**Kick-off: radio-controlled mecanum tank with a gel bead cannon**

Our construction-toy customers, aged about ten and up, want a vehicle that drives in any direction and shoots from a turret. We need a tank on mecanum wheels with a powered turret. Plan for 30,000 a year.

**Driving**
- 0.5 m/s on a hard floor, and up a 10° ramp.
- All four wheels stay on the floor when any one of them stands on an 8 mm door strip.
- 45 minutes of mixed play per charge.

**Turret and cannon**
- Covers a full circle, half a turn within 5 s. Elevation from 30° down to 20° up.
- Fires soaked 9 mm gel beads, four a second, and reaches a target 5 m away. No bead may leave with more than 0.15 J.
- Carries 0.1 kg of beads. They drip, and the water must stay off the electronics.

**Size, mass and handling**
- Goes into a carton of 520 x 240 x 350 mm inside, with the barrel forward and level.
- At most 2 kg with beads.
- Children will lift it by the turret. Allow twice its weight.

**Must fit**
- The range's battery: 7.4 V, 1,200 mAh, 68 x 37 x 18 mm, 72 g, with a two-pole JST VH plug.
- The range's 2.4 GHz handset.
- The range's add-on parts, which use M4 screws on an 8 mm pitch.

**Cost**
Works cost of 32 euros, without the handset.

**Who makes it**
We are a toy firm with our own assembly hall and moulding shop. Regular suppliers do die casting, turned parts, rubber, sheet metal, circuit boards, blow moulding, profiles, springs, wood and powder metal.

---

### What the floor and the child ask for

At the limit of 2 kg the tank weighs 19.6 N. A 10° ramp takes 3.4 N, and I allow a tenth of the weight, 2 N, for rolling. That is 5.4 N in all, or 0.06 N m at each 90 mm wheel. Because the rollers stand at 45°, the tyres must grip with √2 times the driving force, a friction coefficient of about 0.4.

Lifting by the turret puts 40 N through trunnion, cradle, pan bearing, deck and frame.

### A metal frame on the kit's grid

A moulded tub would be one piece, but the add-ons and the frame's own M4 screws would need metal inserts all over it. I use two stamped rails of 2 mm 5052 aluminium, 128 mm apart, joined by two cross members. These and the four deck posts are cut from one 24 x 8 mm extrusion and tapped M4 in their ends, so one die serves six pieces. Two upright plates at the rear have 3 x 6 holes of 4.2 mm on the 8 mm pitch. They carry the struts and leave fourteen holes a side for add-ons.

### Keeping four mecanum wheels down

A mecanum vehicle steers by the balance of four wheel forces, so a rigid chassis that lifts one wheel on a strip goes astray. A rear axle rocking on a lengthwise pin would cure that. But it needs a stiff bridge from wheel to wheel, and it has no springing.

Instead each rear wheel swings by itself on a common 4 mm rod, 48 mm ahead of its axle. It can rise 10 mm and drop 5 mm. A front wheel on an 8 mm strip asks for 4 mm up on one side and 4 mm down on the other.

The strut spring, 1.2 mm wire with four coils, gives 1.4 N/mm and is compressed 3.6 mm at ride height, so 5 N. With levers of 31 and 48 mm that carries 3.3 N at the wheel. At full droop the spring is still slightly compressed, so the wheel still presses on the floor.

### Wheels from sheet

Each wheel is a 1.5 mm disc with nine tabs bent to 45°. Each tab carries two half rollers on a two-part steel rivet, whose shoulders clamp the tab and leave the rollers free. One long roller would need a support at both ends; the half rollers need only the tab between them. The tyres are TPU moulded over nylon cores. Left-hand and right-hand discs differ, and each axle has one of both; everything else is common.

### One gear in seven drives

Size 180 brushed motors run free at 14,000 rpm and give 5 mN m per ampere above 0.12 A. Three stages of 10:28 and one of 10:40 make 87.8:1, which gives 160 rpm and 0.75 m/s unloaded. At 0.5 A and 90% per mesh, a wheel gets 0.38 × 5 × 87.8 × 0.66 = 110 mN m, against the 60 needed. The controller limits it to 1.25 A, or 0.33 N m.

At that limit the last mesh carries 330/10 = 33 N. On the 3.2 mm of face that mesh, with module 0.5 and form factor 0.35, that is about 59 MPa, so the compound and output gears are glass-filled nylon. The cost aim decides the rest: the same 28/10 compound gear is used fifteen times, in wheels, turret and cannon.

The output turns in plain acetal bores. The wheel overhangs its journal by 22 mm, and a roller also pushes sideways at 45 mm radius, which puts about 16 N on the journal. The last mesh adds up to 28 N at the current limit. On 8 x 4 mm the sum, about 45 N, is 1.4 MPa.

### Turning the turret without a slip ring

A slip ring would allow endless turning, but the brief asks for one full circle and 32 euros. Two twin leads run through the hollow pan bearing with slack for half a turn each way, and a dragged ring stops the turret after a whole turn.

An N30 motor with 251:1 and a 12:64 pair gives 0.4 N m, and 56°/s unloaded. The turret weighs about 0.7 kg with beads. If its centre of mass lies 100 mm off the axis, it tips in its bearing, which costs roughly 0.2 N m in friction, and the ramp adds 0.12 N m.

A steel ring under the deck holds the turret down. At 40 N it bends at about 14 MPa.

### Aiming the cannon

The cannon hangs on a 4 mm stainless shaft between the cradle's walls. Lifting puts 20 N on each side at 17.5 mm, and 350 N mm on a 4 mm shaft is 56 MPa.

A 180 motor with the same turret gearing gives 0.59 N m. Cannon and beads, about 0.48 kg, need at most 0.47 N m if their centre of mass lies within 100 mm of the shaft. Children will force both axes by hand, so each turret drive has a notched clutch that slips at about 0.3 N m on its output. The cradle's end walls stop the cannon at 35° down and 23° up.

### Throwing a soft, wet bead

Two flywheels are simple, but they must squeeze a soft and slippery bead to grip it. A spring piston pushes it with air. A sector of seven teeth draws the piston back about 28 mm and lets go. The 19 mm bore then sweeps 7.9 cm³ into a barrel of 9.2 mm bore and 80 mm length, which holds 5.3 cm³.

The spring pushes with 9 to 17 N and stores 13 × 0.028 = 0.36 J. I expect the bead to get about 0.1 J, which is 23 m/s for 0.38 g. The motor, geared 24.2:1, gives 0.25 N m at its peak; full draw asks for about 0.16.

The cylinder is drawn brass tube, because a moulded bore would need draft where the ring must seal. The nozzle's soft tip wedges the bead into a cone from 9.2 to 8.4 mm, so it stays put when the barrel points down.

### Feeding and water

Beads fall from the hopper through a 10.5 mm throat. A stirrer would need another drive, and the cost aim rules it out. The hopper is filled through a chute with a snap cap; a dam in the chute holds water back from the cap. The deck roofs the electronics box, and a hood covers the opening where the leads come up.

### Processes at 30,000 a year

Housings are moulded ABS, with lips and nested bosses at most seams. The gearmotors' cases are acetal, since they are bearings too, and the firing gearbox is nylon. Flat and dished aluminium is stamped and anodised. Tubes and rods are cut from stock. Motors, battery, plugs, O-rings, shaft collars and screws are bought.

### Leads, assembly and service

One board carries the radio controller, three dual motor bridges and the firing switch. Each motor's lead plugs into the board through a window in the box's lid. Gearmotors, rear axle, box, deck, cradle and cannon are built as units, then put together. Wheels go on near the end, with one screw each. Once unplugged, the battery comes out below after two screws.

### Check against the brief

- **Speed:** met by calculation, 0.75 m/s unloaded. The ramp takes about 0.33 A a motor, which on some 1.9 Ω costs less than a tenth of that and leaves about 0.68 m/s, against the 0.5 asked.
- **Ramp:** torque met, 0.11 against 0.06 N m; grip to be tested.
- **Door strip:** travel met, 10 mm up and 5 down where 4 each way are needed; wheel loads to be tested.
- **45 minutes:** to be tested. The battery allows 1.6 A on average. Level driving should take about 0.8 A and firing about 1 A while it lasts.
- **Turret:** full circle met; half a turn takes 3.2 s unloaded, to be tested under load. Elevation met, -35° to +23° for -30° to +20°.
- **Four beads a second, 5 m, 0.15 J:** about five a second and 0.1 J expected; all to be tested. The rate is not met over the whole elevation: the hopper's floor slopes only 15° in front and 11° behind, so a half-empty hopper may stop feeding beyond about 15° down or 11° up until the cannon is levelled. Before release the floor must slope more than 30° in front and more than 20° behind, the level filling chute must be shut off from the hopper after filling so that no beads run back into it, and a half-empty hopper must pass a feeding test at 30° down and 20° up. This takes a new hopper. In front, 74 mm from the funnel's edge to the nose at 30° climb 43 mm, and the seam lies only 26 mm up; behind, 35 mm at 20° climb 13 mm, and the chute's floor lies only 11 mm up. The two halves, their room for 160 cm³ of beads, and the chute's mouth with its shutter have to be worked out together. The model still has the shallow floor and a chute that is open to the hopper.
- **0.1 kg of beads:** met. They fill about 160 cm³, some 15 mm over the hopper's plan, and its room is some 50 mm high in the middle.
- **Drips:** to be tested.
- **Carton:** met, about 458 x 200 x 315 mm in 520 x 240 x 350 mm.
- **Mass:** met, 1.7 kg plus 0.1 kg of beads is 1.8 kg, and 2 kg are allowed.
- **Lifting:** ring and shaft met for a straight lift, at 14 and 56 MPa on steels that yield at about 140 and 190 MPa. A hand on the barrel or the hopper adds bending at both, which must be worked out before release. Plastics and screws to be tested.
- **Battery, handset, add-ons:** battery met, 68 x 37 x 18 mm in a well of at least 68.9 x 37.5 x 18.3 mm with a VH socket on the board; M4 grid met, with 4.2 mm holes 8 mm apart; the radio link is to be tested.
- **32 euros:** not costed; the works cost must be added up before release. Shared gears, one extrusion, no slip ring and no stirrer serve it.

Weak spots I accept:
- The cradle's walls rule out a high lob.
- The struts have no damping.
- The tread is open for about 11° between rollers, so the wheel dips about 0.2 mm nine times a turn.

design.py (build123d, millimetres) builds the pieces and their assembly, and ends with product, the parts list, where each made piece names the folder of its shop programs. Its other words: bodies: what moves as one, the first standing still; joins: how the copies of a body hold; joints: a tree, each at 0 in the pose drawn; stops: copies that meet at the end of a range; loops: pins that close a linkage; couples: gears, screws, belts and cables; followers: pushed along until they touch; rolls: how it runs on the floor; springs: their two ends; cables: drawn only; order: each copy with the way it comes from, and how far; show: about six seconds of the product at work; along: threaded on before the wire is fixed; limbs: a latch, tab or flap that bends as part of its piece; yearly: how many are made in a year; spec: the ratings, loads, sizes and flows of such a product; drives: what moves each axis; tools: tool points with their payload. Part 1 of 5:

FILE: design.py
"""Radio-controlled mecanum tank with a gel bead cannon. +x is the rear, -y the left side, the origin lies under the pan axis."""

import math
from functools import cache

from build123d import *


ADD, CUT, KEEP = Mode.ADD, Mode.SUBTRACT, Mode.INTERSECT
SIDES = (-1, 1)
DRAFT, DEEP_DRAFT, PIN_DRAFT, LAND = 1, 0.6, 0.55, 2.9  # a land is the straight part of a moulded seat
RUNNING, LEAD_IN = 0.2, 0.4  # play of a moulded bore on its shaft, and the chamfer at its mouth
INSIDE_CORNER, SHUT_OFF = 0.8, 4  # radius between a moulding's walls, and the lean of an edge at which its mould shuts
GATE_POCKET, GATE_ROOM = 4, 0.6  # room round and over a gate's vestige
PAN_POSE, TILT_POSE = 2.8, 5

# Tapping screws 2.2 and 2.9 in plastics
PILOT, FILLED_PILOT, CLEAR, HEAD_ROOM, BOSS, SCREW_TUBE = 1.75, 1.85, 2.4, 4.6, 4.6, 7  # pilots are measured at the mouth; glass-filled nylon takes the wider one
BIG_PILOT, BIG_CLEAR, BIG_BOSS = 2.3, 3.2, 6.2

# Split housings: the bosses of one half nest in the other, whose lip enters a rebate
NEST, NEST_HEIGHT, SCREW_SEAT = 3.8, 1.2, 3.5  # the screws' heads bear that far from the seam
LIP_THICK, LIP_HEIGHT, SEAM_PLAY = 0.7, 1, 0.1

# Frame
GRID = 8
FRAME_HALF_WIDTH, PLATE = 64, 2
RAIL_HEIGHT, RAIL_END, RAIL_SPARE_HOLE = 24, 66, -14
BEAM_WIDTH, BEAM_THICK, GROOVE_WIDTH, GROOVE_DEPTH = 24, 8, 4.4, 3.5
BEAM_X, BEAM_Z, POST_Y, POST_LENGTH = 54, 53, 40, 53
BEAM_TOP, BEAM_BOTTOM = BEAM_Z + BEAM_THICK / 2, BEAM_Z - BEAM_THICK / 2
FRAME_SCREWS_X = (BEAM_X - GRID, BEAM_X + GRID)
M4_CLEAR, M4_CORE, M4_THREAD_DEPTH, M4_DRILL_DEPTH, GRID_HOLE = 4.5, 3.3, 12, 15, 4.2
SHOCK_PLATE_GRID = (3, 6)
DECK_LENGTH, DECK_WIDTH, DECK_THICK, DECK_SKIN = 135, 90, 5.5, 2.4
DECK_BOTTOM = BEAM_TOP + POST_LENGTH
DECK_TOP = DECK_BOTTOM + DECK_THICK

# Wheels
WHEEL_RADIUS, FRONT_AXLE, REAR_AXLE = 45, -112, 122
ROLLERS, ROLLER_CIRCLE, ROLLER_ANGLE = 9, 37.7, 45
ROLLER_LENGTH, ROLLER_GAP, ROLLER_RECESS, ROLLER_RECESS_DEPTH = 12.6, 1.4, 8.6, 1.4
CORE_DIAMETER, CORE_FLANGE, CORE_HUB, ROLLER_PLAY, RIVET_HEAD = 6, 9.5, 4.6, 0.15, 4.2
RIVET, RIVET_STEM, RIVET_STEM_END, RIVET_SOCKET, ROLLER_PIN_HOLE = 3, 2, 5.5, 1.98, 2.05
DISC_FACE_Y, DISC_RADIUS, DISC_THICK, DISC_BEND = 96.8, 22.7, 1.5, 1.5
DISH_DIAMETER, DISH_DEPTH, COVER_DISH, COVER_THICK, HUB_SPIGOT, HUB_SCREW_CIRCLE = 30, 2.5, 29, 0.8, 8, 10.25
TAB_WIDTH, TAB_SKIRT, TAB_RELIEF, TAB_RING, COVER_NOTCH = 9, 6.1, 1.6, 13, 0.8
COUPLER_SQUARE, COUPLER_DEPTH, COUPLER_TUBE = 26, 13, 11.4

# Rear swing arms and struts
ROD, SWING_X, SWING_Z, SWING_RANGE = 4, 74, 51, (-6, 12)
PIVOT_ROD_LENGTH, ROD_CHAMFER, COLLAR_DIAMETER, COLLAR_WIDTH = 143, 0.4, 9, 5
BRACKET_Y, BRACKET_WIDTH, BRACKET_FOOT, BRACKET_SCREW_PITCH = 54.4, 18.8, 3, 9
INNER_ARM_GAP, INNER_ARM_WIDTH, INNER_ARM_WALL = 0.6, 9, 2
STRUT_Y, STRUT_TOP, STRUT_FOOT = 56, (62, 93), (116, 63.5)
STRUT_EYE, STRUT_EYE_WIDTH, STRUT_BUSH, STRUT_COLLAR, STRUT_SOCKET, STRUT_RIBS = 10, 4.6, 6, 17, 13.6, 16
STRUT_BODY_TOP, STRUT_SEATS, STRUT_GUIDE, STRUT_FOOT_TOP, STRUT_ROD, STRUT_ROD_END = 7.6, (14, 46), 29, 43.5, 3, 54
STRUT_SPRING = dict(wire=1.2, outer=16, active_coils=4, free_length=35.6, fitted_length=STRUT_SEATS[1] - STRUT_SEATS[0])

# Gearmotors: x runs from the output to the motor, z from the mounting face to the motor
CASE_HEIGHT, CASE_WALL, CASE_CORNER, CASE_SEAM, CASE_DEPTH = 25, 1.5, 1.2, 8, 19
DRIVE_CASE_ENDS, TILT_CASE_END, BULGE_RADIUS = (-13, 36), 48.5, 16.7
FINE, SHIFT, BACKLASH = 0.5, 0.35, 0.07  # module, profile shift and play of the fine gears
PINION_TEETH, SMALL_TEETH, LARGE_TEETH, TURRET_OUTPUT_TEETH = 10, 28, 40, 56
PINION_FACE, WHEEL_FACE, WHEEL_WEB, GEAR_HEIGHT, LAYER, LOWEST_LAYER = 3.8, 2.8, 1.6, 7, 3.6, 2.1
GEAR_PIN, GEAR_BORE, GEAR_PIN_SEAT, PIN_BOSS, SLIM_BOSS = 2, 2.15, 1.98, 4.4, 3.8
JOURNAL, JOURNAL_END, SHANK, TAIL, OUTPUT_LENGTH = 8, -6.5, 5.2, 3, 6.5
WHEEL_STUB, TURRET_STUB = (7.6, 6), (6, 4.6)  # diameter and flats of an output's end
CLUTCH_BORE, CLUTCH_WEB, CLUTCH_NOTCH, CLUTCH_NOTCHES, CLUTCH_RAMP = 22, 1, 0.3, 12, 30  # the last is the angle of the notches' flanks
CLUTCH_LEAF, CLUTCH_RADII = (1.6, 0.9), (6, 10.7)  # of a loop's inner and outer run
CLUTCH_SWEEP, CLUTCH_SPOKE, CLUTCH_FILLET, CLUTCH_HUB = 60, 2.2, 0.6, 9.4  # slips at about 0.3 N m, nearly twice the tilt motor's peak
DRIVE_PILOT, TURRET_PILOT = 10.8, 15
DRIVE_MOUNTS = [(29.5, side * 7.5) for side in SIDES]
DRIVE_SCREWS = [(-9.7, side * 9.2) for side in SIDES]
TILT_MOUNTS = [(45, side * GRID) for side in SIDES]
TILT_EARS = [(-8, side * 17.4) for side in SIDES]
PAN_EARS = [(4, 18.8), (-22.6, -19)]
EAR_SEAT, EAR_TOP = 5, 16
MOTOR_ROUND, MOTOR_FLATS, MOTOR_LENGTH, MOTOR_BOSS, MOTOR_SHAFT = 20.4, 15.4, 32, 6.15, 2  # size 180
N30_ROUND, N30_FLATS, N30_LENGTH, N30_BOSS, N30_SHAFT = 12, 10, 20, 4, 1  # size N30
N30_SCREWS = [(0, side * 4.5) for side in SIDES]  # M1.6, in the face of a size N30
SHAFT_STICKOUT, TERMINAL_LENGTH, LEAD_CHANNEL_X = 5.9, 3.5, 8.8
TERMINAL_X, TERMINAL_Y = 0.33, 0.16  # as parts of a motor's flats and of its diameter
SLEEVE_LENGTH, SLEEVE_BASE, SLEEVE_EAR_HEIGHT, SLEEVE_EARS = 41, 12, 8, [(-10.8, -9.8), (10.8, 9.8)]
GROMMET_NECK = (3.2, 4, 2)
GROMMET_HOLE = (0.9, 2, 0.4)  # grips a twin lead of 1.1 x 2.2
PAN_NECK, PAN_CAP_START, PAN_CAP_LENGTH = 8, 14, 13

# Turret
COARSE, RING_TEETH, TURRET_PINION_TEETH, RING_FACE, COARSE_SHIFT, COARSE_BACKLASH = 1, 64, 12, 10, 0.3, 0.15
RING_CENTRES = COARSE * (RING_TEETH + TURRET_PINION_TEETH) / 2
PAN_PINION_ANGLE, PAN_TRAIN_ANGLE, PAN_IDLER_ANGLE = 13, -110, 2
PAN_MOUNTS = [(21, POST_Y), (37, POST_Y)]
SPIGOT, CABLE_WAY, RETAINER, RETAINER_THICK, RETAINER_SCREW_CIRCLE, CRADLE_SCREW_CIRCLE = 25, 12, 32, 1.2, 9.6, 23
CRADLE_PEG, CRADLE_PEGS = 4, [(-CRADLE_SCREW_CIRCLE, 0), (0, CRADLE_SCREW_CIRCLE)]
HOOD, HOOD_SILL, HOOD_CEILING, HOOD_TOP, HOOD_WINDOW = 15.4, 133, 140, 141.5, 50  # the last is a half angle; the window passes a JST XH plug
STOP_RING, STOP_THICK, STOP_RADII, STOP_LUG, STOP_RIB, STOP_NOTCH = 34, 2, (13.1, 16), 10, 7, 28  # the last three are half angles
CRADLE_HALF_WIDTH, CRADLE_INSIDE, CRADLE_WALL, CRADLE_BOTTOM, CRADLE_RIM = 38.5, 32.5, 2, 127, 174
CRADLE_SIDE = [(-53.3, CRADLE_RIM), (-52.8, 130), (-50, CRADLE_BOTTOM), (36, CRADLE_BOTTOM), (52.8, 144), (53.2, CRADLE_RIM), (53, 182), (44, 191.5), (18, 191.5), (-53.2, 177)]
CRADLE_NOTCH = [(-21.5, 155), (21.5, 155), (25.7, CRADLE_RIM + 1), (-25.7, CRADLE_RIM + 1)]
CELL_ORIGIN, CELL_RIB, CELL_DEPTH, CELL_HOLE = (5, 148), 1.1, 4, 3.4
CRADLE_RINGS = [(-27, 148), (-11, 148), (41.5, 180.5)]
TRUNNION_X, TRUNNION_Z, TRUNNION_LENGTH, TILT_PINION_Z = -11, 180.5, 88, 156
TILT_GEAR_Y, TILT_GEAR_BOSSES = 20.5, [(x * 12, y * 19.4) for x in SIDES for y in SIDES]
ARM_LENGTH, ARM_WIDTH, ARM_THICK, ARM_PEGS = 54, 12, 5.4, (GRID, 2 * GRID)
ELEVATION = (-35, 23)

# Cannon: x to the rear and y up from the trunnion, z to the left
BORE_Z, GUN_HALF_WIDTH, KEEL_HALF_WIDTH, KEEL_TOP, SHELL_WALL, GUN_TOP = 42, 20, 15, 16, 1.9, 73
GUN_NOSE, GUN_TAIL, TAIL_BEVEL = -88, 117, 4
GUN_SIDE = [(GUN_NOSE, 26), (-86, 24), (-41, 24), (-22, -2), (-8, -8), (8, -8), (20, 2.5), (47, 2.5), (50, -4), (58, -4), (61, 2.5), (77, 2.5),
            (79, -1), (105, -1), (GUN_TAIL, 15), (GUN_TAIL, 61), (106, GUN_TOP), (-76, GUN_TOP), (GUN_NOSE, 60)]
HOPPER_SEAT = [(-83, 58), (-8, 58), (-8, 73), (-11, 75.5), (-74, 75.5), (-83, 65.5)]
SEAT_PLATE = [(-73, 62), (-17, 62), (-17, 69), (-23, 75), (-69, 75), (-73, 70)]
SADDLE_SIDE, SADDLE_HALF_WIDTH, SADDLE_TOP = [(24, 67), (78.5, 67), (78.5, 73), (74.5, 86), (31, 86), (25, 73)], 21.5, 86
SADDLE_TAB = [(25.2, 65), (36, 65), (37.5, 72.5), (25.6, 72.5)]
GUN_SECTION = [(-12, KEEL_HALF_WIDTH), (-1, KEEL_HALF_WIDTH), (KEEL_TOP, GUN_HALF_WIDTH), (67, GUN_HALF_WIDTH), (71, GUN_HALF_WIDTH - 1.6), (GUN_TOP + 0.5, GUN_HALF_WIDTH - 7)]
SHELL_SCREWS = [(-77.5, 65.5), (-67, 57), (-74, 28), (-13, 70.5), (95, 69), (108, 48), (91, 3), (-17, 6)]
SADDLE_SCREWS, TONGUE = [(36, 79), (69, 79)], 3
PANEL_LINES = [[(-88, 45), (-75, 45), (-69, 53), (1, 53)], [(9, 56), (109, 56)], [(-11, 54.5), (-4, 66)],
               [(-88, 35.5), (-58, 35.5), (-53, 39.5), (44, 39.5)], [(92, 39.5), (109, 39.5)],
               [(-88, 32.5), (-56.5, 32.5), (-51.5, 36.7), (19, 36.7), (25, 28), (79, 28), (84, 36.7), (109, 36.7)],
               [(14.5, 57.5), (19, 66)], [(15.6, 59.3), (76, 59.3), (80.5, 66)], [(17.6, 63), (70.5, 63), (73, 66.5)], [(-3, 63.5), (7, 63.5), (9, 66)]]
PANELS = [[(45, 39), (94, 39), (90, 46), (46, 46)], [(27, 30), (77.5, 30), (81.5, 37), (22, 37)]]
PANEL_DISC, PANEL_DEPTH, TOP_LINES = (5, 55), 0.5, (7, 84, 90)
VENT, VENT_RIBS, GILLS = [(100, 19), (107, 19), (107, 33.5), (92, 33.5)], (22, 25, 28, 31), (-22, -18, -14)
TAIL_GROMMET, NOSE_SPIGOT, NOSE_SPIGOT_END = (111, 7), 25, -102
BARREL, BARREL_WALL, BARREL_ENDS, BARREL_PEG, BARREL_PEGS = 20, 1, (-268, -78), 3, (-258, -95)
BARREL_CHAMFERS, BARREL_LEAD_IN = (0.4, 0.1), 15  # outside and inside; the first lies at that angle, and leads the collar's O-ring on
BARREL_COLLAR, BARREL_COLLAR_LENGTH, BARREL_COLLAR_FLATS = 31, 22, 16
MUZZLE_ROWS = [(-279, 23.5, 18), (-278, 24.8, 19.2), (-275, 25, 19.4), (-274.2, 24.2, 18.6), (-273.4, 25, 19.3), (-250.6, 23.4, 17.3),
               (-249.8, 22.6, 16.5), (-249, 23.3, 17.2), (-245.5, 23, 17), (-244, 21.5, 15.6)]  # x, half width, half height
MUZZLE_SCREWS, MUZZLE_MOUTH = [(x, side * y) for x, y in ((-271.5, 15.5), (-251.5, 15)) for side in SIDES], 15

# Hopper and filling chute: x to the rear, y to the right and z up from the trunnion
HOPPER_SEAM, HOPPER_WALL, HOPPER_BACK = 104, 1.8, -1
HOPPER_PLAN = [(HOPPER_BACK, 30), (-6, 35), (-47, 46.5), (-115, 42), (-141, 14.5)]
HOPPER_ROOF, ROOF_ARCH = [(-143, 114.5), (-123, 130), (-97, 133.3), (-70, 134.5), (-42, 134), (-5, 126.5), (1, 119.7)], 230
HOPPER_BELLY, BELLY_ARCH = [(-143, 103), (-134, 93), (-72, 76), (-28, 76), (-5, 80.5), (1, 86.5)], 150
UPPER_FACETS = [((-6, 35, 112), (-47, 46.5, 112), (-46, 34, 132)), ((-47, 46.5, 112), (-115, 42, 112), (-46, 34, 132)),
                ((-115, 42, 115), (-141, 14.5, 116), (-97, 33, 131))]
LOWER_FACETS = [((-6, 35, 96), (-47, 46.5, 96), (-47, 36, 81)), ((-47, 46.5, 96), (-115, 42, 96), (-47, 36, 81)),
                ((-115, 42, 94), (-141, 14.5, 101), (-116, 30, 87))]
HOPPER_EYE, EYE_RIM = [(-117, 36.5), (-133, 19.5), (-123, 19), (-106, 31.5)], 1.8
FLANK_SCREWS, NOSE_SCREW = [(x, side * y) for x, y in ((-10, 31), (-55, 41), (-102, 38)) for side in SIDES], (-132, 0)
HOPPER_SCREWS = [*FLANK_SCREWS, NOSE_SCREW]
LID_WELL, LID_PLAN, LID_SEAT = [(-73, -10), (-30, -20), (-30, 20), (-73, 10)], [(-67, -7), (-34, -14.5), (-34, 14.5), (-67, 7)], 130.5
LID_RIM, LID_NECK, LID_LEG, LID_LEG_WIDTH, LID_BARB = 1.5, 8, 0.9, 6, 0.55
NECK, NECK_BOTTOM, SUMP, SUMP_CONE = 17.4, 58, 31, (63, 73)  # the sump lies inside the cannon's shells
CHUTE_ENDS, CHUTE_TOP, CHUTE_WALL = (-4.8, 77), 118, 1.6
CHUTE_SECTION = [(19, 87), (19.6, 91), (24, 91), (28, 96), (28.3, HOPPER_SEAM), (28, 112), (22, CHUTE_TOP)]
CHUTE_SCREWS, CHUTE_EAR, CHUTE_EAR_Y = [(x, side * 24.2) for x in (5, 36, 72) for side in SIDES], 4, 26.7
HINGE_X, HINGE_Z, HINGE_KNUCKLE, HINGE_HALF_WIDTH, HINGE_LUG, HINGE_PIN, HINGE_GAP = 60, 120.6, 4.8, 16, 4, 10, 0.2
CAP_OPENS = 135  # past centre, so that it stays open
CAP_FACE = [(88, 91), (83, CHUTE_TOP)]
CATCH_WIDTH, CATCH_SLIT, CATCH_ROOT, CATCH_BARB, CATCH_LIFT = 6, 1, 85, 1, 4.5  # the last is an angle
DAM_X, DAM_TOP = 70.4, 96  # holds the beads' water back from the cap

# Firing unit, in the cannon's coordinates
THROAT, THROAT_X, THROAT_TOP, TEE, TEE_ENDS, TEE_GUIDE = 10.5, -51.5, 62, 14, (-72, -42.9), 10.4  # for 9 mm gel beads
BREECH, CHAMBER, CHAMBER_LENGTH = -57, (9.2, 8.4), 7  # the nozzle's tip wedges a bead into this cone, and seals on its mouth
INNER_BARREL, INNER_BARREL_WALL, INNER_BARREL_LENGTH = 11, 0.9, 80  # bore 9.2, for 9 mm gel beads
INNER_BARREL_ENDS = (BREECH - CHAMBER_LENGTH - INNER_BARREL_LENGTH, BREECH - CHAMBER_LENGTH)
INNER_BARREL_CHAMFERS, CYLINDER_CHAMFERS = (0.3, 0.25), (0.1, 0.2)  # outside and inside
CYLINDER, CYLINDER_WALL, CYLINDER_ENDS, HEAD_FACE, HEAD_RING_X = 20, 0.5, (-20, 28), -13, -16.5
AIR_TUBE, AIR_TUBE_WALL, AIR_TUBE_ENDS = 6, 0.5, (-39, -15)
PISTON, PISTON_END, PISTON_FLOOR, PISTON_TRAVEL = 13.5, 36.5, -5, 32
PUMP_RING, HEAD_GROOVE, PISTON_GROOVE, RING_GROOVE_WIDTH = (16.5, 1.5), 16.5, 15.4, 2.2  # O-rings 16.5 x 1.5: the head's is squeezed, the piston's floats
PISTON_PORT, PISTON_PORT_FLOOR = 4, 7
NOZZLE, NOZZLE_END, NOZZLE_FLANGE, NOZZLE_FLANGE_X, NOZZLE_SPIGOT, NOZZLE_TRAVEL = 8.8, -33, 14, -40, 8, 11
TIP_LENGTH, TIP_FACE, TIP_HOLE, TIP_STRETCH = 4.4, 1.5, 4.6, 0.4
TAPPET_Y, TAPPET_Z, TAPPET_FIN, TAPPET_END, TAPPET_SPRING_Z = (29, 32), (-9.2, -7.2), 34, 43, -8.2
SECTOR_AT, SECTOR_TEETH, SECTOR_CUT_TEETH, SECTOR_WHEEL_TEETH, SECTOR_REST, SECTOR_FACE = (38, 26), 16, 7, 36, 165, 5
CAM_RADII, CAM_DWELL = (4.3, 6.7), 80  # holds the nozzle open while a bead falls
RACK_LAST_TOOTH, SPUR_ANGLE, MOTOR_AXIS_Y = 34.7, -4, 19
BEVEL_MODULE, BEVEL_TEETH, BEVEL_FACE, RATCHET_TEETH, RATCHET_RADII, PAWL_AT, PAWL_SPRING_Y = 0.6, 24, 2.5, 6, (3.3, 5), (50.5, 12.5), 16
GEARBOX_HALF_WIDTH, GEARBOX_WALL, GUIDE_SEAT = 12.8, 1.5, 81.3
GUIDE_HUB, GUIDE_FLATS, GUIDE_END, GUIDE_LUGS, GUIDE_KEY_X = 12, 10, 89, (16, 4), 86  # a bayonet in the gearbox's rear wall
GEARBOX_SIDE = [(-23.6, 26), (24, 26), (28, 16), (40, 7.5), (58, 7.5), (62, 9.5), (102.4, 9.5), (106, 14.3), (106, 30), (85, 30), (85, 54), (-23.6, 54)]
GEARBOX_SCREWS, GEARBOX_MOUNTS = [(-18, 56.6), (76, 56.6), (-18, 23.4), (30.5, 11), (97, 32.6)], [(30, 57), (8, 23)]
MAIN_SPRING = dict(wire=0.9, outer=10, active_coils=26, free_length=116, fitted_length=GUIDE_SEAT - PISTON_FLOOR)
PAWL_SPRING = dict(wire=0.25, outer=3, active_coils=7, free_length=9, fitted_length=7)

# Electronics box
BOX_Y, BOX_LENGTH, BOX_WIDTH, BOX_BOTTOM, BOX_TOP, BOX_WALL = -7, 82, 64, 28, 62, 1.6
BOX_EARS = [(x * FRAME_SCREWS_X[0], y * 2 * GRID) for x in SIDES for y in SIDES]
BOX_EAR_PILOT = 2.45
BOX_SCREWS = [(x * 36.6, y * 26.4) for x in SIDES for y in SIDES]
BATTERY, DOOR, DOOR_SCREWS = (68, 37, 18), (73, 57, 3), [(0, side * 24.6) for side in SIDES]
BOARD, BOARD_CORNER, BOARD_Z, BOARD_SCREWS = (66, 56, 1.6), 2, 53.4, [(x * 28.5, y * 24.4) for x in SIDES for y in SIDES]
# Connectors: x is measured from the row of pins, heights from the board
SOCKET_X, SOCKET_WIDTH, SOCKET_HEIGHT, PLUG_TOP, SOCKET_PITCH = (-2.35, 3.4), 7.4, 7, 9.8, 2.5  # JST B2B-XH-A with XHP-2
POWER_X, POWER_LOCK_X, POWER_LATCH_X, POWER_WIDTH, POWER_PITCH, POWER_POST, POWER_PIN = (-2, 4.8), -3.7, -5.7, 7.86, 3.96, 1.14, 1.7  # JST B2P-VH with VHR-2N
POWER_BASE, POWER_LOCK_TOP, POWER_POST_TOP, POWER_PLUG_TOP, POWER_SOCKET_AT = 3.2, 9.4, 10.9, 16.5, (22, -8)
WINDOW_PLAY, LATCH_ROOM = 0.5, 1.2
SOCKETS = {"front left": (-9, -7), "front right": (-9, 3), "tilt": (0, -7), "fire": (0, 3), "rear left": (9, -7), "rear right": (9, 3), "pan": (18, 3)}
BUTTON_AT, BUTTON, BUTTON_TOP, BUTTON_TRAVEL, PEDESTAL_TOP, LAMP_AT = (-24, 0), 8, 70, 2, 65.5, (29.5, 8)


# Plane geometry


def polar(radius, angle, about=(0, 0)):
    return (about[0] + radius * math.cos(math.radians(angle)), about[1] + radius * math.sin(math.radians(angle)))


def bearing(a, b):
    return math.degrees(math.atan2(b[1] - a[1], b[0] - a[0]))


def lean(height, angle=DRAFT):
    return abs(height) * math.tan(math.radians(angle))


def circle_of(count, radius, start=0):
    return [polar(radius, start + k * 360 / count) for k in range(count)]


def anticlockwise(points):
    area = sum(a[0] * b[1] - a[1] * b[0] for a, b in zip(points, [*points[1:], points[0]]))
    return list(points) if area > 0 else list(points[::-1])


def beside(points, distance):
    """A line of straights, moved to its left with mitred corners."""
    ways = [bearing(a, b) for a, b in zip(points, points[1:])]
    turns = [(a, (b - a + 180) % 360 - 180) for a, b in zip([ways[0], *ways], [*ways, ways[-1]])]
    return [polar(distance / math.cos(math.radians(turn / 2)), way + turn / 2 + 90, p) for p, (way, turn) in zip(points, turns)]


def inset(points, distance):
    points = anticlockwise(points)
    return beside([points[-1], *points, points[0]], distance)[1:-1]


def both_sides(half):
    return [*half, *((-a, b) for a, b in reversed(half))]


# Sketches


def polygon(points, radius=0):
    face = Face(Wire.make_polygon(anticlockwise(points)))
    return face.fillet_2d(radius, face.vertices()) if radius else face


def rectangle(x0, x1, y0, y1, radius=0):
    return polygon([(x0, y0), (x1, y0), (x1, y1), (x0, y1)], radius)


def centred(length, width, radius=0, at=(0, 0)):
    return rectangle(at[0] - length / 2, at[0] + length / 2, at[1] - width / 2, at[1] + width / 2, radius)


def disc(diameter, at=(0, 0)):
    return Face(Wire.make_circle(diameter / 2, Plane((*at, 0))))


def discs(diameter, spots):
    return [disc(diameter, at) for at in spots]


def hexagon(flats, at=(0, 0), start=30):
    return polygon([polar(flats / math.sqrt(3), start + 60 * k, at) for k in range(6)])


def strip(points, width):
    return polygon([*beside(points, width / 2), *beside(points, -width / 2)[::-1]])


def band(inner, outer, start, end, about=(0, 0), rounded=False):
    """Part of a ring, anticlockwise from one angle to the other."""
    edges = []
    for near, far, a, b, way in ((outer, inner, start, end, 1), (inner, outer, end, start, -1)):
        corner, opposite = polar(near, b, about), polar(far, b, about)
        nose = polar((outer - inner) / 2, b + way * 90, polar((inner + outer) / 2, b, about))
        edges += [Edge.make_three_point_arc(polar(near, a, about), polar(near, (a + b) / 2, about), corner),
                  Edge.make_three_point_arc(corner, nose, opposite) if rounded else Edge.make_line(corner, opposite)]
    return Face(Wire(edges))


def flatted(diameter, flats):
    return (disc(diameter) & centred(flats, 2 * diameter)).faces()[0]


def flank(module, teeth, shift, backlash, addendum=1.0):
    """Radii and half angles of a 20 degree involute tooth, from its root to its tip."""
    pitch, pressure = module * teeth / 2, math.radians(20)
    base, root, tip = pitch * math.cos(pressure), pitch - module * (1.25 - shift), pitch + module * (addendum + shift)
    half = (module * (math.pi / 2 + 2 * shift * math.tan(pressure)) - backlash) / (2 * pitch) + math.tan(pressure) - pressure
    start = root if root > base - 0.2 * module else base
    radii = [root] * (start > root) + [start, (start + tip) / 2, tip]
    slopes = [math.acos(min(base / r, 1)) for r in radii]
    return [(r, math.degrees(half - math.tan(a) + a)) for r, a in zip(radii, slopes)]


def gear(module, teeth, shift, backlash, present=None):
    """A spur gear with a tooth on +x. A sector has only the first teeth, counted anticlockwise."""
    side, edges, ends = flank(module, teeth, shift, backlash, 0.85 if shift > 0 else 1), [], []
    for k in range(present or teeth):
        rise, fall = ([polar(r, k * 360 / teeth + way * a) for r, a in side] for way in SIDES)
        for points in (rise, fall):
            edges += [Edge.make_three_point_arc(*points[-3:]), *(Edge.make_line(*points[:2]) for _ in points[3:])]
        edges.append(Edge.make_line(rise[-1], fall[-1]))
        ends.append((rise[0], fall[0]))
    edges += [Edge.make_line(a[1], b[0]) for a, b in zip(ends, ends[1:])]
    back = polar(side[0][0], 180 + 180 * (len(ends) - 1) / teeth)
    edges.append(Edge.make_three_point_arc(ends[-1][1], back, ends[0][0]) if present else Edge.make_line(ends[-1][1], ends[0][0]))
    face = Face(Wire(edges))
    return face if face.normal_at().Z > 0 else -face


def fine_gear(teeth):
    return gear(FINE, teeth, SHIFT if teeth == PINION_TEETH else -SHIFT, BACKLASH / 2)


def centres(teeth):
    """From a fine gear to the pinion that drives it."""
    return FINE * (teeth + PINION_TEETH) / 2


def meshed(at, teeth, other_at, other_teeth, other_turn):
    """The angle at which a gear's teeth fall into those of another."""
    way = bearing(other_at, at)
    return way + 180 + 180 / teeth + (way - other_turn) * other_teeth / teeth


# Features, for use inside BuildPart

ALONG_X = Plane.YZ  # sketch in (y, z), extrude along x
ALONG_Y = Plane.XZ  # sketch in (x, z), extrude along -y


def pad(sketch, start, end, draft=0, mode=ADD, on=Plane.XY):
    """Extrudes from start to end, narrowing toward the end by the draft."""
    faces = sketch if isinstance(sketch, list) else sketch.faces()
    faces = [face if face.normal_at().Z > 0 else -face for face in faces]
    solids = extrude(faces, amount=abs(end - start), taper=draft, mode=Mode.PRIVATE).solids()
    add([on.location * Pos(0, 0, start) * (solid if end > start else solid.mirror(Plane.XY)) for solid in solids], mode=mode)


def hollow(sketch, mouth, floor, draft=DRAFT):
    """Cuts the room of a moulded cup, rounded between its walls and its floor."""
    with BuildPart(mode=Mode.PRIVATE) as room:
        pad(sketch, mouth, floor, draft)
        fillet(room.faces().sort_by(Axis.Z, reverse=floor > mouth)[0].edges(), INSIDE_CORNER)
    add(room.part, mode=CUT)


def round_roots(part, height, radius=INSIDE_CORNER):
    """Rounds the roots of all that stands free on the face whose middle lies at that height."""
    faces = part.faces().filter_by_position(Axis.Z, height - 0.01, height + 0.01)
    fillet([edge for face in faces for root in face.inner_wires() for edge in root.edges()], radius)


def rounded_room(room, seam, least):
    """The room of a half shell, rounded in every corner where its walls turn by more than that angle."""
    walls = {}
    for face in room.faces():
        for edge in face.edges():
            walls.setdefault(edge, []).append(face.normal_at(edge @ 0.5))
    corners = [edge for edge, (a, b) in walls.items() if a.get_angle(b) > least and abs(edge.center().Z - seam) > 0.01 and not edge.is_interior]
    return room.solid().fillet(INSIDE_CORNER, corners)


def bore(diameter, spots, start, end, draft=0, on=Plane.XY):
    pad(discs(diameter, spots), start, end, draft, CUT, on)


def cored(diameter, spots, mouth, floor, on=Plane.XY):
    """Moulded holes: that diameter at the floor, with draft toward the mouth."""
    bore(diameter + 2 * lean(floor - mouth, DEEP_DRAFT), spots, mouth, floor, DEEP_DRAFT, on)


def pilot(diameter, spots, mouth, floor):
    """Holes for tapping screws: that diameter at the mouth, where the screw bites."""
    bore(diameter, spots, mouth, floor, PIN_DRAFT)


def lead_in(diameter, spots, mouth, way, size=LEAD_IN):
    """Chamfers the mouth of holes that go up (1) or down (-1) from there."""
    for at in spots:
        spin([(0, mouth), (diameter / 2 + size, mouth), (diameter / 4, mouth + way * (size + diameter / 4)), (0, mouth + way * (size + diameter / 4))], CUT, at)


def nest(spots, seam, way):
    """Spigots on screw bosses, which stand that way past the seam."""
    for at in spots:
        spin([(0, seam), (NEST / 2, seam), (NEST / 2, seam + way * (NEST_HEIGHT - 0.3)), (NEST / 2 - 0.3, seam + way * NEST_HEIGHT), (0, seam + way * NEST_HEIGHT)], at=at)


def nest_seat(spots, seam, way):
    bore(NEST + 2 * SEAM_PLAY, spots, seam, seam + way * (NEST_HEIGHT + SEAM_PLAY))


def lip(outline, wall, seam, way, gaps=()):
    """Carries the inside of a wall past the seam. outline gives the seam's edge, so far inside the skin."""
    pad(outline(wall - LIP_THICK) - [outline(wall), *gaps], seam, seam + way * LIP_HEIGHT)


def rebate(outline, wall, seam, way):
    pad(outline(wall - LIP_THICK - SEAM_PLAY) - outline(wall + SEAM_PLAY), seam, seam + way * (LIP_HEIGHT + SEAM_PLAY), mode=CUT)


def grip(outline, mouth, floor, on=Plane.XY):
    """A moulded socket that grips: a straight land at its floor, and a lead-in with draft. outline gives its section, wider by so much."""
    land = floor + math.copysign(LAND, mouth - floor)
    pad(outline(0), land, floor, mode=CUT, on=on)
    pad(outline(2 * lean(land - mouth, 2)), mouth, land, 2, CUT, on)


def spin(profile, mode=ADD, at=(0, 0), on=Plane.XY):
    """Revolves a profile of (radius, height) about the plane's normal."""
    face = profile if isinstance(profile, Face) else polygon(profile)
    solid = revolve(Plane.XZ.location * face, Axis.Z, mode=Mode.PRIVATE)
    add(on.location * Pos(*at) * solid, mode=mode)


def drilled(diameter, depth):
    return [(0, 0), (diameter / 2, 0), (diameter / 2, -depth), (0, -depth - 0.3 * diameter)]


def trim(point, outward):
    """Cuts away all that lies beyond a plane."""
    split(bisect_by=Plane(point, z_dir=outward), keep=Keep.BOTTOM)


def tube(diameter, wall, length):
    with BuildPart() as part:
        with BuildSketch():
            Circle(diameter / 2)
            Circle(diameter / 2 - wall, mode=CUT)
        extrude(amount=length)
    return part.part


def coil(spring):
    return tube(spring["outer"], spring["wire"], spring["fitted_length"])


def rod(diameter, length, edge):
    with BuildPart() as part:
        Cylinder(diameter / 2, length, align=(Align.CENTER, Align.CENTER, Align.MIN))
        chamfer(part.edges().filter_by(GeomType.CIRCLE), edge)
    return part.part


# Frame

MOTOR_PLATE_NOSE = [(-3, 12), (-10, 4), (-10, -4), (-3, -12)]
BRACKET_SCREWS_Y = [side * BRACKET_Y + k * BRACKET_SCREW_PITCH / 2 for side in SIDES for k in SIDES]
BEAM_SECTION = [(-BEAM_WIDTH / 2, -BEAM_THICK / 2), (BEAM_WIDTH / 2, -BEAM_THICK / 2), (BEAM_WIDTH / 2, BEAM_THICK / 2),
                (GROOVE_WIDTH / 2, BEAM_THICK / 2), (GROOVE_WIDTH / 2, BEAM_THICK / 2 - GROOVE_DEPTH),
                (-GROOVE_WIDTH / 2, BEAM_THICK / 2 - GROOVE_DEPTH), (-GROOVE_WIDTH / 2, BEAM_THICK / 2), (-BEAM_WIDTH / 2, BEAM_THICK / 2)]
BEAM_CORNER = 0.5
# Rail and swing plate: x runs from the wheel's axis toward the middle of the vehicle. Holes are (diameter, place).
MOTOR_PLATE_HOLES = [(DRIVE_PILOT + 0.2, (0, 0)), *((CLEAR, at) for at in DRIVE_MOUNTS)]
RAIL_OUTLINE = [*MOTOR_PLATE_NOSE, (RAIL_END - FRONT_AXLE, -RAIL_HEIGHT / 2), (RAIL_END - FRONT_AXLE, RAIL_HEIGHT / 2)]
RAIL_HOLES = [*MOTOR_PLATE_HOLES, (GRID_HOLE, (RAIL_SPARE_HOLE - FRONT_AXLE, 0)),
              *((GRID_HOLE, (end * x - FRONT_AXLE, BEAM_Z - WHEEL_RADIUS)) for x in FRAME_SCREWS_X for end in SIDES)]
SWING_PIVOT = (REAR_AXLE - SWING_X, SWING_Z - WHEEL_RADIUS)
SWING_LUG = (REAR_AXLE - STRUT_FOOT[0], STRUT_FOOT[1] - WHEEL_RADIUS)
SWING_OUTLINE = [*MOTOR_PLATE_NOSE, (SWING_PIVOT[0] + 5.5, -RAIL_HEIGHT / 2), (SWING_PIVOT[0] + 5.5, RAIL_HEIGHT / 2), (SWING_LUG[0] + 8, RAIL_HEIGHT / 2),
                 *(polar(6, a, SWING_LUG) for a in (20, 66, 114, 160))]
SWING_HOLES = [*MOTOR_PLATE_HOLES, (GRID_HOLE, SWING_PIVOT), (GRID_HOLE, SWING_LUG)]
SHOCK_OUTLINE = [(x * SHOCK_PLATE_GRID[0] * GRID / 2, y * SHOCK_PLATE_GRID[1] * GRID / 2) for x, y in ((-1, -1), (1, -1), (1, 1), (-1, 1))]
SHOCK_HOLES = [(GRID_HOLE, ((i - (SHOCK_PLATE_GRID[0] - 1) / 2) * GRID, (k - (SHOCK_PLATE_GRID[1] - 1) / 2) * GRID))
               for i in range(SHOCK_PLATE_GRID[0]) for k in range(SHOCK_PLATE_GRID[1])]
PLATE_CORNER = 2


def flat_plate(outline, holes):
    with BuildPart() as plate:
        with BuildSketch():
            add(polygon(outline, PLATE_CORNER))
            for diameter, at in holes:
                with Locations(at):
                    Circle(diameter / 2, mode=CUT)
        extrude(amount=PLATE)
    return plate.part


def make_side_rail():
    return flat_plate(RAIL_OUTLINE, RAIL_HOLES)


def make_swing_plate():
    return flat_plate(SWING_OUTLINE, SWING_HOLES)


def make_shock_plate():
    return flat_plate(SHOCK_OUTLINE, SHOCK_HOLES)


def beam(length, cross_holes=()):
    """A grooved extrusion, tapped M4 at both ends. Cross holes are (diameter, x, z)."""
    with BuildPart() as part:
        extrude(polygon(BEAM_SECTION, BEAM_CORNER), amount=length)
        for end in (Plane.XY.offset(length), Plane((0, 0, 0), z_dir=(0, 0, -1), x_dir=(1, 0, 0))):
            for side in SIDES:
                spin(drilled(M4_CORE, M4_DRILL_DEPTH), CUT, (side * GRID, 0), end)
            bore(4, [(side * GRID, 0) for side in SIDES], 0, -M4_THREAD_DEPTH, on=end)
        for diameter, x, z in cross_holes:
            bore(diameter, [(x, z)], -BEAM_THICK, BEAM_THICK, on=ALONG_Y)
    return part.part


CROSS_HOLES = [*((M4_CLEAR, x * GRID, FRAME_HALF_WIDTH - y * POST_Y) for x in SIDES for y in SIDES),
               *((BIG_CLEAR, -GRID, FRAME_HALF_WIDTH - BOX_Y - y) for x, y in BOX_EARS if x > 0)]
BRACKET_HOLES = [(3, 0, FRAME_HALF_WIDTH - y) for y in BRACKET_SCREWS_Y]  # M3


def make_post():
    return beam(POST_LENGTH)


def make_front_cross_member():
    return beam(2 * FRAME_HALF_WIDTH, CROSS_HOLES)


def make_rear_cross_member():
    return beam(2 * FRAME_HALF_WIDTH, CROSS_HOLES + BRACKET_HOLES)


DECK_SCREWS = [(end * x, side * POST_Y) for x in FRAME_SCREWS_X for end in SIDES for side in SIDES]
PAN_PINION_AT = polar(RING_CENTRES, PAN_PINION_ANGLE)


def make_deck():
    under = DECK_THICK - DECK_SKIN
    with BuildPart() as deck:
        pad(centred(DECK_LENGTH, DECK_WIDTH, 3), 0, DECK_THICK, DRAFT)
        chamfer(deck.faces().sort_by(Axis.Z)[-1].edges(), 0.5)
        pad(centred(DECK_LENGTH - 4, DECK_WIDTH - 4, 1.5), 0, under, DRAFT, CUT)  # ribbed underside
        ribs = [*(centred(1.4, DECK_WIDTH - 2, at=(x, 0)) for x in (-42, -21, 21, 50)), *(centred(DECK_LENGTH - 2, 1.4, at=(0, y)) for y in (-34, 0, 34))]
        pad(ribs, under + 0.5, 0)
        pad([*discs(8.6, DECK_SCREWS + PAN_MOUNTS), disc(SPIGOT + 6), disc(TURRET_PILOT + 4.4, PAN_PINION_AT)], under + 0.5, 0)
        pad(band(STOP_RADII[0], STOP_RADII[1] + 2.2, 174 - STOP_NOTCH, 186 + STOP_NOTCH), under + 0.5, 0)
        pad(band(SPIGOT / 2 - 1, STOP_RADII[1] + 0.3, 180 - STOP_NOTCH, 180 + STOP_NOTCH), DECK_THICK, DECK_THICK - LAND, mode=CUT)
        pad(disc(3, polar(SLOW_PIN, -PAN_TRAIN_ANGLE, PAN_PINION_AT)), under + 0.5, 0, DRAFT)  # keeps the pan drive's long pin in
        cored(M4_CLEAR, DECK_SCREWS + PAN_MOUNTS, 0, DECK_THICK)
        bore(SPIGOT + 0.4, [(0, 0)], DECK_THICK, 0, DEEP_DRAFT)
        bore(TURRET_PILOT + 0.4, [PAN_PINION_AT], DECK_THICK, 0, DEEP_DRAFT)
    return deck.part


# Wheels: z points outward from the disc's face. Each tab is bent inward at the rim, then outward on a slant.

TAB_ROOT = DISC_RADIUS - DISC_BEND - DISC_THICK
TAB_EYE = TAB_WIDTH / math.sqrt(2)
TAB_OFFSET = (DISC_BEND + DISC_THICK / 2) / math.sqrt(2)
ROLLER_PLANE = -(DISC_BEND + DISC_THICK + TAB_SKIRT + TAB_OFFSET)
HUB_SCREWS = circle_of(3, HUB_SCREW_CIRCLE)
HUB_HOLES = [(HUB_SPIGOT + 0.2, (0, 0)), *((2.9, at) for at in HUB_SCREWS)]
HUB_SEAT = -DISH_DEPTH - DISC_THICK


def roller_place(hand, k):
    return Rot(0, 0, k * 360 / ROLLERS) * Pos(ROLLER_CIRCLE, 0, ROLLER_PLANE) * Rot(-hand * ROLLER_ANGLE, 0, 0)


def bend_section(centre, start, end):
    return band(DISC_BEND, DISC_BEND + DISC_THICK, start, end, centre)


def roller_tab(hand):
    y0, y1 = hand * TAB_OFFSET - TAB_WIDTH / 2, hand * TAB_OFFSET + TAB_WIDTH / 2
    shoulder = -DISC_BEND - DISC_THICK
    slant = lambda y: shoulder - TAB_SKIRT - hand * (y - hand * TAB_OFFSET)
    eye = Plane(roller_place(hand, 0))
    with BuildPart() as tab:
        pad(bend_section((TAB_ROOT, shoulder), 0, 90), -y1, -y0, on=ALONG_Y)
        pad(polygon([(y0, shoulder), (y1, shoulder), (y1, slant(y1)), (y0, slant(y0))]), DISC_RADIUS - DISC_THICK, DISC_RADIUS, on=ALONG_X)
        root = DISC_RADIUS + DISC_BEND - ROLLER_CIRCLE
        pad(bend_section((root, DISC_BEND + DISC_THICK / 2), 180, 270), -TAB_EYE, TAB_EYE, on=Plane(eye.location * ALONG_Y.location))
        pad(rectangle(root, 0, -TAB_EYE, TAB_EYE) + disc(TAB_RING) - disc(ROLLER_PIN_HOLE), -DISC_THICK / 2, DISC_THICK / 2, on=eye)
    return tab.part


def disc_face(hand):
    """The flat middle of a wheel disc, notched where the tabs leave it."""
    y0, y1 = hand * TAB_OFFSET - TAB_WIDTH / 2, hand * TAB_OFFSET + TAB_WIDTH / 2
    notch = rectangle(TAB_ROOT - 0.7, 2 * DISC_RADIUS, y0 - TAB_RELIEF, y1 + TAB_RELIEF) - rectangle(0, TAB_ROOT, y0, y1)
    return disc(2 * DISC_RADIUS) - [Rot(0, 0, k * 360 / ROLLERS) * notch for k in range(ROLLERS)]


def dished(outline, thick, dish):
    """A plate under z = 0 with a sunk middle and the hub's holes."""
    pad(outline, -thick, 0)
    spin([(0, -thick), (0, -DISH_DEPTH - thick), (dish / 2, -DISH_DEPTH - thick), (dish / 2 + DISH_DEPTH, -thick)])
    spin([(0, 0), (0, -DISH_DEPTH), (dish / 2, -DISH_DEPTH), (dish / 2 + DISH_DEPTH, 0)], CUT)
    for diameter, at in HUB_HOLES:
        bore(diameter, [at], 0, HUB_SEAT)


def cover_outline():
    return (disc(2 * DISC_RADIUS) - [band(DISC_RADIUS - COVER_NOTCH, DISC_RADIUS + 1, angle - 11, angle + 11) for angle in range(0, 360, 360 // ROLLERS)]).faces()[0]


def make_hub_cover():
    with BuildPart() as cover:
        dished(cover_outline(), COVER_THICK, COVER_DISH)
    return cover.part


def wheel_disc(hand):
    tab = roller_tab(hand)
    with BuildPart() as part:
        dished(disc_face(hand), DISC_THICK, DISH_DIAMETER)
        with PolarLocations(0, ROLLERS):
            add(tab)
    return part.part


def make_left_hand_disc():
    return wheel_disc(-1)


def make_right_hand_disc():
    return wheel_disc(1)


COUPLER_END = FRAME_HALF_WIDTH - JOURNAL_END - DISC_FACE_Y
COUPLER_SCREW_SEAT = COUPLER_END + OUTPUT_LENGTH + 2


def stub_socket(stub, mouth, depth):
    """Takes the flatted end of a gearmotor's output."""
    diameter, flats = (size + 0.1 for size in stub)
    pad(flatted(diameter, flats), mouth, mouth + depth, mode=CUT)
    pad(flatted(diameter + 2 * LEAD_IN, flats + 2 * LEAD_IN), mouth, mouth + 1.5 * LEAD_IN, 45, CUT)


def make_wheel_coupler():
    with BuildPart() as coupler:
        pad(centred(COUPLER_SQUARE, COUPLER_SQUARE, 5), HUB_SEAT, HUB_SEAT - COUPLER_DEPTH, DRAFT)
        pad(centred(COUPLER_SQUARE - 3.6, COUPLER_SQUARE - 3.6, 3.2), HUB_SEAT - COUPLER_DEPTH, HUB_SEAT - 2, DRAFT, CUT)
        pad(discs(5.4, HUB_SCREWS), HUB_SEAT - 1, HUB_SEAT - 9, DRAFT)
        pad(disc(COUPLER_TUBE), HUB_SEAT - 1, COUPLER_END, DEEP_DRAFT)
        pad(disc(HUB_SPIGOT), HUB_SEAT, HUB_SEAT + 2.4, DRAFT)
        stub_socket(WHEEL_STUB, COUPLER_END, OUTPUT_LENGTH + 0.2)
        bore(5.3, [(0, 0)], HUB_SEAT + 2.4, COUPLER_SCREW_SEAT, DEEP_DRAFT)
        bore(CLEAR, [(0, 0)], COUPLER_END, COUPLER_SCREW_SEAT)
        bore(2, HUB_SCREWS, HUB_SEAT, HUB_SEAT - 7.8)
    return coupler.part


ROLLER_END = ROLLER_GAP + ROLLER_LENGTH
CORE_START, CORE_SHOULDER, CORE_END = DISC_THICK / 2 + ROLLER_PLAY, ROLLER_GAP + 1.3, ROLLER_END - ROLLER_RECESS_DEPTH + 0.4
CORE_PROFILE = [(CORE_FLANGE / 2, ROLLER_GAP - 0.1), (CORE_FLANGE / 2, CORE_SHOULDER), (CORE_DIAMETER / 2, CORE_SHOULDER),
                (CORE_DIAMETER / 2 - lean(CORE_END - CORE_SHOULDER), CORE_END)]

def tread_radius(along):
    """The radius at which a roller touches the wheel's round envelope."""
    return WHEEL_RADIUS - math.hypot(ROLLER_CIRCLE, along * math.sin(math.radians(ROLLER_ANGLE)))


def make_roller_core():
    """Turns on the rivet; only its small hub meets the tab."""
    journal = (RIVET + RUNNING) / 2
    with BuildPart() as core:
        spin([(CORE_HUB / 2, CORE_START), (CORE_HUB / 2, CORE_PROFILE[0][1]), *CORE_PROFILE,
              (journal + lean(CORE_END - CORE_START - LAND, PIN_DRAFT), CORE_END), (journal, CORE_START + LAND), (journal, CORE_START)])
    return core.part


def make_roller_tyre():
    floor = ROLLER_END - ROLLER_RECESS_DEPTH
    with BuildPart() as tyre:
        with BuildSketch(Plane.XZ):
            with BuildLine():
                tread = ThreePointArc([(tread_radius(z), z) for z in (ROLLER_GAP, ROLLER_END / 2, ROLLER_END - 0.5)])
                Polyline(tread @ 1, (tread_radius(ROLLER_END) - 0.5, ROLLER_END), (ROLLER_RECESS / 2 + 0.2, ROLLER_END), (ROLLER_RECESS / 2, floor),
                         (CORE_DIAMETER / 2 - lean(floor - CORE_SHOULDER), floor), CORE_PROFILE[2], CORE_PROFILE[1], (CORE_FLANGE / 2, ROLLER_GAP), tread @ 0)
            make_face()
        revolve()
    return tyre.part


# A rivet in two parts is the rollers' fixed axle: the pin's stem is pressed into the sleeve until their shoulders clamp the tab
RIVET_TOP = CORE_END + ROLLER_PLAY
RIVET_BODY = [(RIVET / 2, DISC_THICK / 2), (RIVET / 2, RIVET_TOP), (RIVET_HEAD / 2, RIVET_TOP), (RIVET_HEAD / 2, RIVET_TOP + 0.5), (RIVET_HEAD / 2 - 0.3, RIVET_TOP + 0.8), (0, RIVET_TOP + 0.8)]
ROLLER_PIN_PROFILE = [(0, -RIVET_STEM_END), (RIVET_STEM / 2 - 0.3, -RIVET_STEM_END), (RIVET_STEM / 2, 0.5 - RIVET_STEM_END), (RIVET_STEM / 2, DISC_THICK / 2), *RIVET_BODY]
ROLLER_SLEEVE_PROFILE = [(0, RIVET_STEM_END + 0.5), (RIVET_SOCKET / 2, RIVET_STEM_END + 0.5), (RIVET_SOCKET / 2, DISC_THICK / 2), *RIVET_BODY]


def make_roller_pin():
    with BuildPart() as pin:
        spin(ROLLER_PIN_PROFILE)
    return pin.part


def make_roller_sleeve():
    with BuildPart() as sleeve:
        spin(ROLLER_SLEEVE_PROFILE)
    return sleeve.part


# Rear swing arms: each is a plate, a gearmotor and an inner arm, and swings by itself on the rod


def make_pivot_rod():
    return rod(ROD, PIVOT_ROD_LENGTH, ROD_CHAMFER)


def make_pivot_bracket():
    """x and y are the vehicle's x and z."""
    foot, back = BEAM_BOTTOM - BRACKET_FOOT, BEAM_X + BEAM_WIDTH / 2
    side = polygon([(BEAM_X - 6, foot), (SWING_X, foot), (SWING_X, BEAM_BOTTOM + 0.6), (back + 0.2, BEAM_BOTTOM + 0.6), (back + 0.2, BEAM_BOTTOM), (BEAM_X - 6, BEAM_BOTTOM)])
    with BuildPart() as bracket:
        for way in SIDES:
            pad(side, 0, way * BRACKET_WIDTH / 2, DEEP_DRAFT)
            pad(disc(9, (SWING_X, SWING_Z)), 0, way * BRACKET_WIDTH / 2, DEEP_DRAFT)
        for way in SIDES:
            cored(ROD + RUNNING, [(SWING_X, SWING_Z)], way * BRACKET_WIDTH / 2, 0)
            lead_in(ROD + 2 * RUNNING, [(SWING_X, SWING_Z)], way * BRACKET_WIDTH / 2, -way)
        bore(3.4, [(BEAM_X, way * BRACKET_SCREW_PITCH / 2) for way in SIDES], -foot + 1, -BEAM_BOTTOM - 1, on=ALONG_Y)
    return bracket.part


def inner_arm(side):
    """Caps a rear motor's sleeve and reaches to the rod; x and y are the vehicle's x and z, from the motors' axis."""
    pivot = (DRIVE_TRAIN["motor"][0] - SWING_PIVOT[0], SWING_PIVOT[1])
    outline = [(-10, 9), (pivot[0], pivot[1] + 3.5), (pivot[0], pivot[1] - 4.5), (-10, -7)]
    face, mouth, back = side * INNER_ARM_GAP / 2, side * INNER_ARM_WIDTH, side * (INNER_ARM_WIDTH - 1.5)
    sleeve = FRAME_HALF_WIDTH - CASE_DEPTH
    ledge = side * (sleeve - SLEEVE_LENGTH)
    with BuildPart() as arm:
        pad(polygon(outline), face, back, DRAFT)
        pad(polygon([(-11.9, -4.2), (-11.9, 7.3), (-25.5, 7.5), (-25.5, 2.2)], 0.8), back, face + side * 2, DRAFT, CUT)
        pad(disc(9.6, pivot), face, back, DRAFT)
        pad(sleeve_outline(CASE_WALL + INNER_ARM_WALL), face, mouth, DRAFT)
        pad(sleeve_outline(CASE_WALL + 0.06 - lean(sleeve - INNER_ARM_WIDTH, DEEP_DRAFT)), mouth, ledge, DEEP_DRAFT, CUT)
        pad(sleeve_outline(0.2), ledge, face, DRAFT, CUT)
        cored(ROD + RUNNING, [pivot], face, back)
        lead_in(ROD + 2 * RUNNING, [pivot], face, side)
    return arm.part


def make_left_inner_arm():
    return inner_arm(1)


def make_right_inner_arm():
    return inner_arm(-1)


# Struts: z runs from the upper eye to the lower one, y is the eyes' axis


def strut_length(swing):
    pivot = (SWING_X, SWING_Z)
    return math.dist(STRUT_TOP, polar(math.dist(pivot, STRUT_FOOT), bearing(pivot, STRUT_FOOT) + swing, pivot))


STRUT_LENGTH = strut_length(0)
STRUT_DROOP, STRUT_BUMP = (strut_length(angle) - STRUT_LENGTH for angle in SWING_RANGE)
STRUT_ROD_HEAD = STRUT_GUIDE - STRUT_DROOP
STRUT_ROD_PROFILE = [(0, STRUT_ROD_HEAD - 1.5), (2.3, STRUT_ROD_HEAD - 1.5), (2.6, STRUT_ROD_HEAD - 1.2), (2.6, STRUT_ROD_HEAD), (STRUT_ROD / 2, STRUT_ROD_HEAD),
                     (STRUT_ROD / 2, STRUT_ROD_END - 0.4), (STRUT_ROD / 2 - 0.4, STRUT_ROD_END), (0, STRUT_ROD_END)]


def strut_eye(centre, root):
    """A round eye on a flat stem that rises from root."""
    way = math.copysign(1, centre - root)
    with BuildPart() as eye:
        foot = STRUT_EYE / 2 + lean(centre - root)
        pad(polygon([(-foot, root), (foot, root), (STRUT_EYE / 2, centre), (-STRUT_EYE / 2, centre)]) + disc(STRUT_EYE, (0, centre)), -STRUT_EYE, STRUT_EYE, on=ALONG_Y)
        pad(centred(2 * STRUT_EYE, STRUT_EYE_WIDTH), root, centre + way * STRUT_EYE, DEEP_DRAFT, KEEP)
    return eye.part


def make_strut_cap():
    floor, rim = STRUT_BODY_TOP - 1.6, STRUT_SEATS[0]
    with BuildPart() as cap:
        pad(disc(STRUT_COLLAR - 1), rim - 1.5, floor, DRAFT)
        pad(disc(STRUT_COLLAR + 0.6), rim - 1.5, rim, DRAFT)
        pad(discs(1.6, circle_of(STRUT_RIBS, STRUT_COLLAR / 2 - 0.7)), rim - 1.5, floor + 1, DRAFT)
        add(strut_eye(0, floor))
        grip(lambda more: disc(STRUT_SOCKET + more), rim, STRUT_BODY_TOP)
        bore(STRUT_BUSH + 0.2, [(0, 0)], -STRUT_EYE, STRUT_EYE, on=ALONG_Y)
    return cap.part


def make_strut_body():
    top, step, nose, plug = STRUT_BODY_TOP, STRUT_SEATS[0] + 3, STRUT_FOOT_TOP + STRUT_BUMP, STRUT_SOCKET / 2 - 0.04
    guide = (STRUT_ROD + RUNNING) / 2
    with BuildPart() as body:
        spin([(plug - 1.4, top), (plug, top), (plug, top + LAND), (plug - 0.5, step), (4.5, step + 1), (4.3, STRUT_GUIDE + 1.5), (3.2, STRUT_GUIDE + 2.5),
              (3.1, nose), (guide, nose), (guide + lean(nose - STRUT_GUIDE, DEEP_DRAFT), STRUT_GUIDE), (2.75, STRUT_GUIDE), (2.95, step - 0.6), (plug - 1.7, step - 1.6)])
        pad(rectangle(plug - GATE_ROOM, STRUT_SOCKET, -plug, plug), step + 1, top, DEEP_DRAFT, CUT)  # a flat keeps the gate's vestige off the cap's socket
    return body.part


def make_strut_rod():
    with BuildPart() as part:
        spin(STRUT_ROD_PROFILE)
    return part.part


def make_strut_foot():
    seat, back = STRUT_SEATS[1], STRUT_SEATS[1] + 1.6
    with BuildPart() as foot:
        spin([(0, STRUT_FOOT_TOP), (3.1, STRUT_FOOT_TOP), (3.2, seat), (5.1, seat), (5.2, STRUT_FOOT_TOP), (6.4, STRUT_FOOT_TOP), (6.6, seat),
              (STRUT_COLLAR / 2, seat), (STRUT_COLLAR / 2 - 0.1, back), (3.8, back), (2.6, STRUT_ROD_END + 1), (0, STRUT_ROD_END + 1)])
        gusset = polygon(both_sides([(STRUT_COLLAR / 2 - 0.5, back), (2.2, STRUT_ROD_END + 0.5)]))
        with BuildPart(mode=Mode.PRIVATE) as rib:
            pad(gusset, -1, 1, on=ALONG_Y)
            pad(centred(2 * STRUT_COLLAR, 1.4), back, STRUT_LENGTH, DRAFT, KEEP)
        with PolarLocations(0, 3):
            add(rib.part)
        add(strut_eye(STRUT_LENGTH, back))
        bore(STRUT_ROD - 0.04, [(0, 0)], STRUT_FOOT_TOP, STRUT_ROD_END)
        bore(STRUT_BUSH + 0.2, [(0, STRUT_LENGTH)], -STRUT_EYE, STRUT_EYE, on=ALONG_Y)
    return foot.part


def make_strut_spring():
    return coil(STRUT_SPRING)


BUSH_REACH = STRUT_EYE_WIDTH / 2 + 0.1


def strut_bush(plate_y):
    """From the nut, through the eye, to the plate."""
    with BuildPart() as bush:
        pad(disc(8), BUSH_REACH, plate_y - STRUT_Y, DRAFT)
        pad(disc(STRUT_BUSH), BUSH_REACH, -BUSH_REACH)
        cored(4.05, [(0, 0)], plate_y - STRUT_Y, -BUSH_REACH)
    return bush.part


def make_upper_strut_bush():
    return strut_bush(FRAME_HALF_WIDTH + PLATE)


def make_lower_strut_bush():
    return strut_bush(FRAME_HALF_WIDTH)


# Gearmotors. The motor's pinion drives the first, second and third compound gear, and that the output. First and third share a pin.

FIRST_LAYER, SECOND_LAYER = LOWEST_LAYER + 2 * LAYER, LOWEST_LAYER + LAYER
PINION_Z = CASE_DEPTH - SHAFT_STICKOUT
CEILING = CASE_DEPTH - CASE_WALL
SLOW_PIN = centres(TURRET_OUTPUT_TEETH)
SLOW_MOTOR = SLOW_PIN + centres(SMALL_TEETH)
FAST_PIN = centres(LARGE_TEETH)
FAST_MOTOR = FAST_PIN + centres(SMALL_TEETH)
DRIVE_TRAIN = dict(third=(FAST_PIN, 0), second=(FAST_MOTOR, 0), first=(FAST_PIN, 0), motor=(FAST_MOTOR, 0))
TILT_TRAIN = dict(third=(SLOW_PIN, 0), second=(SLOW_PIN + centres(LARGE_TEETH), 0), first=(SLOW_PIN, 0), motor=(SLOW_MOTOR, 0))
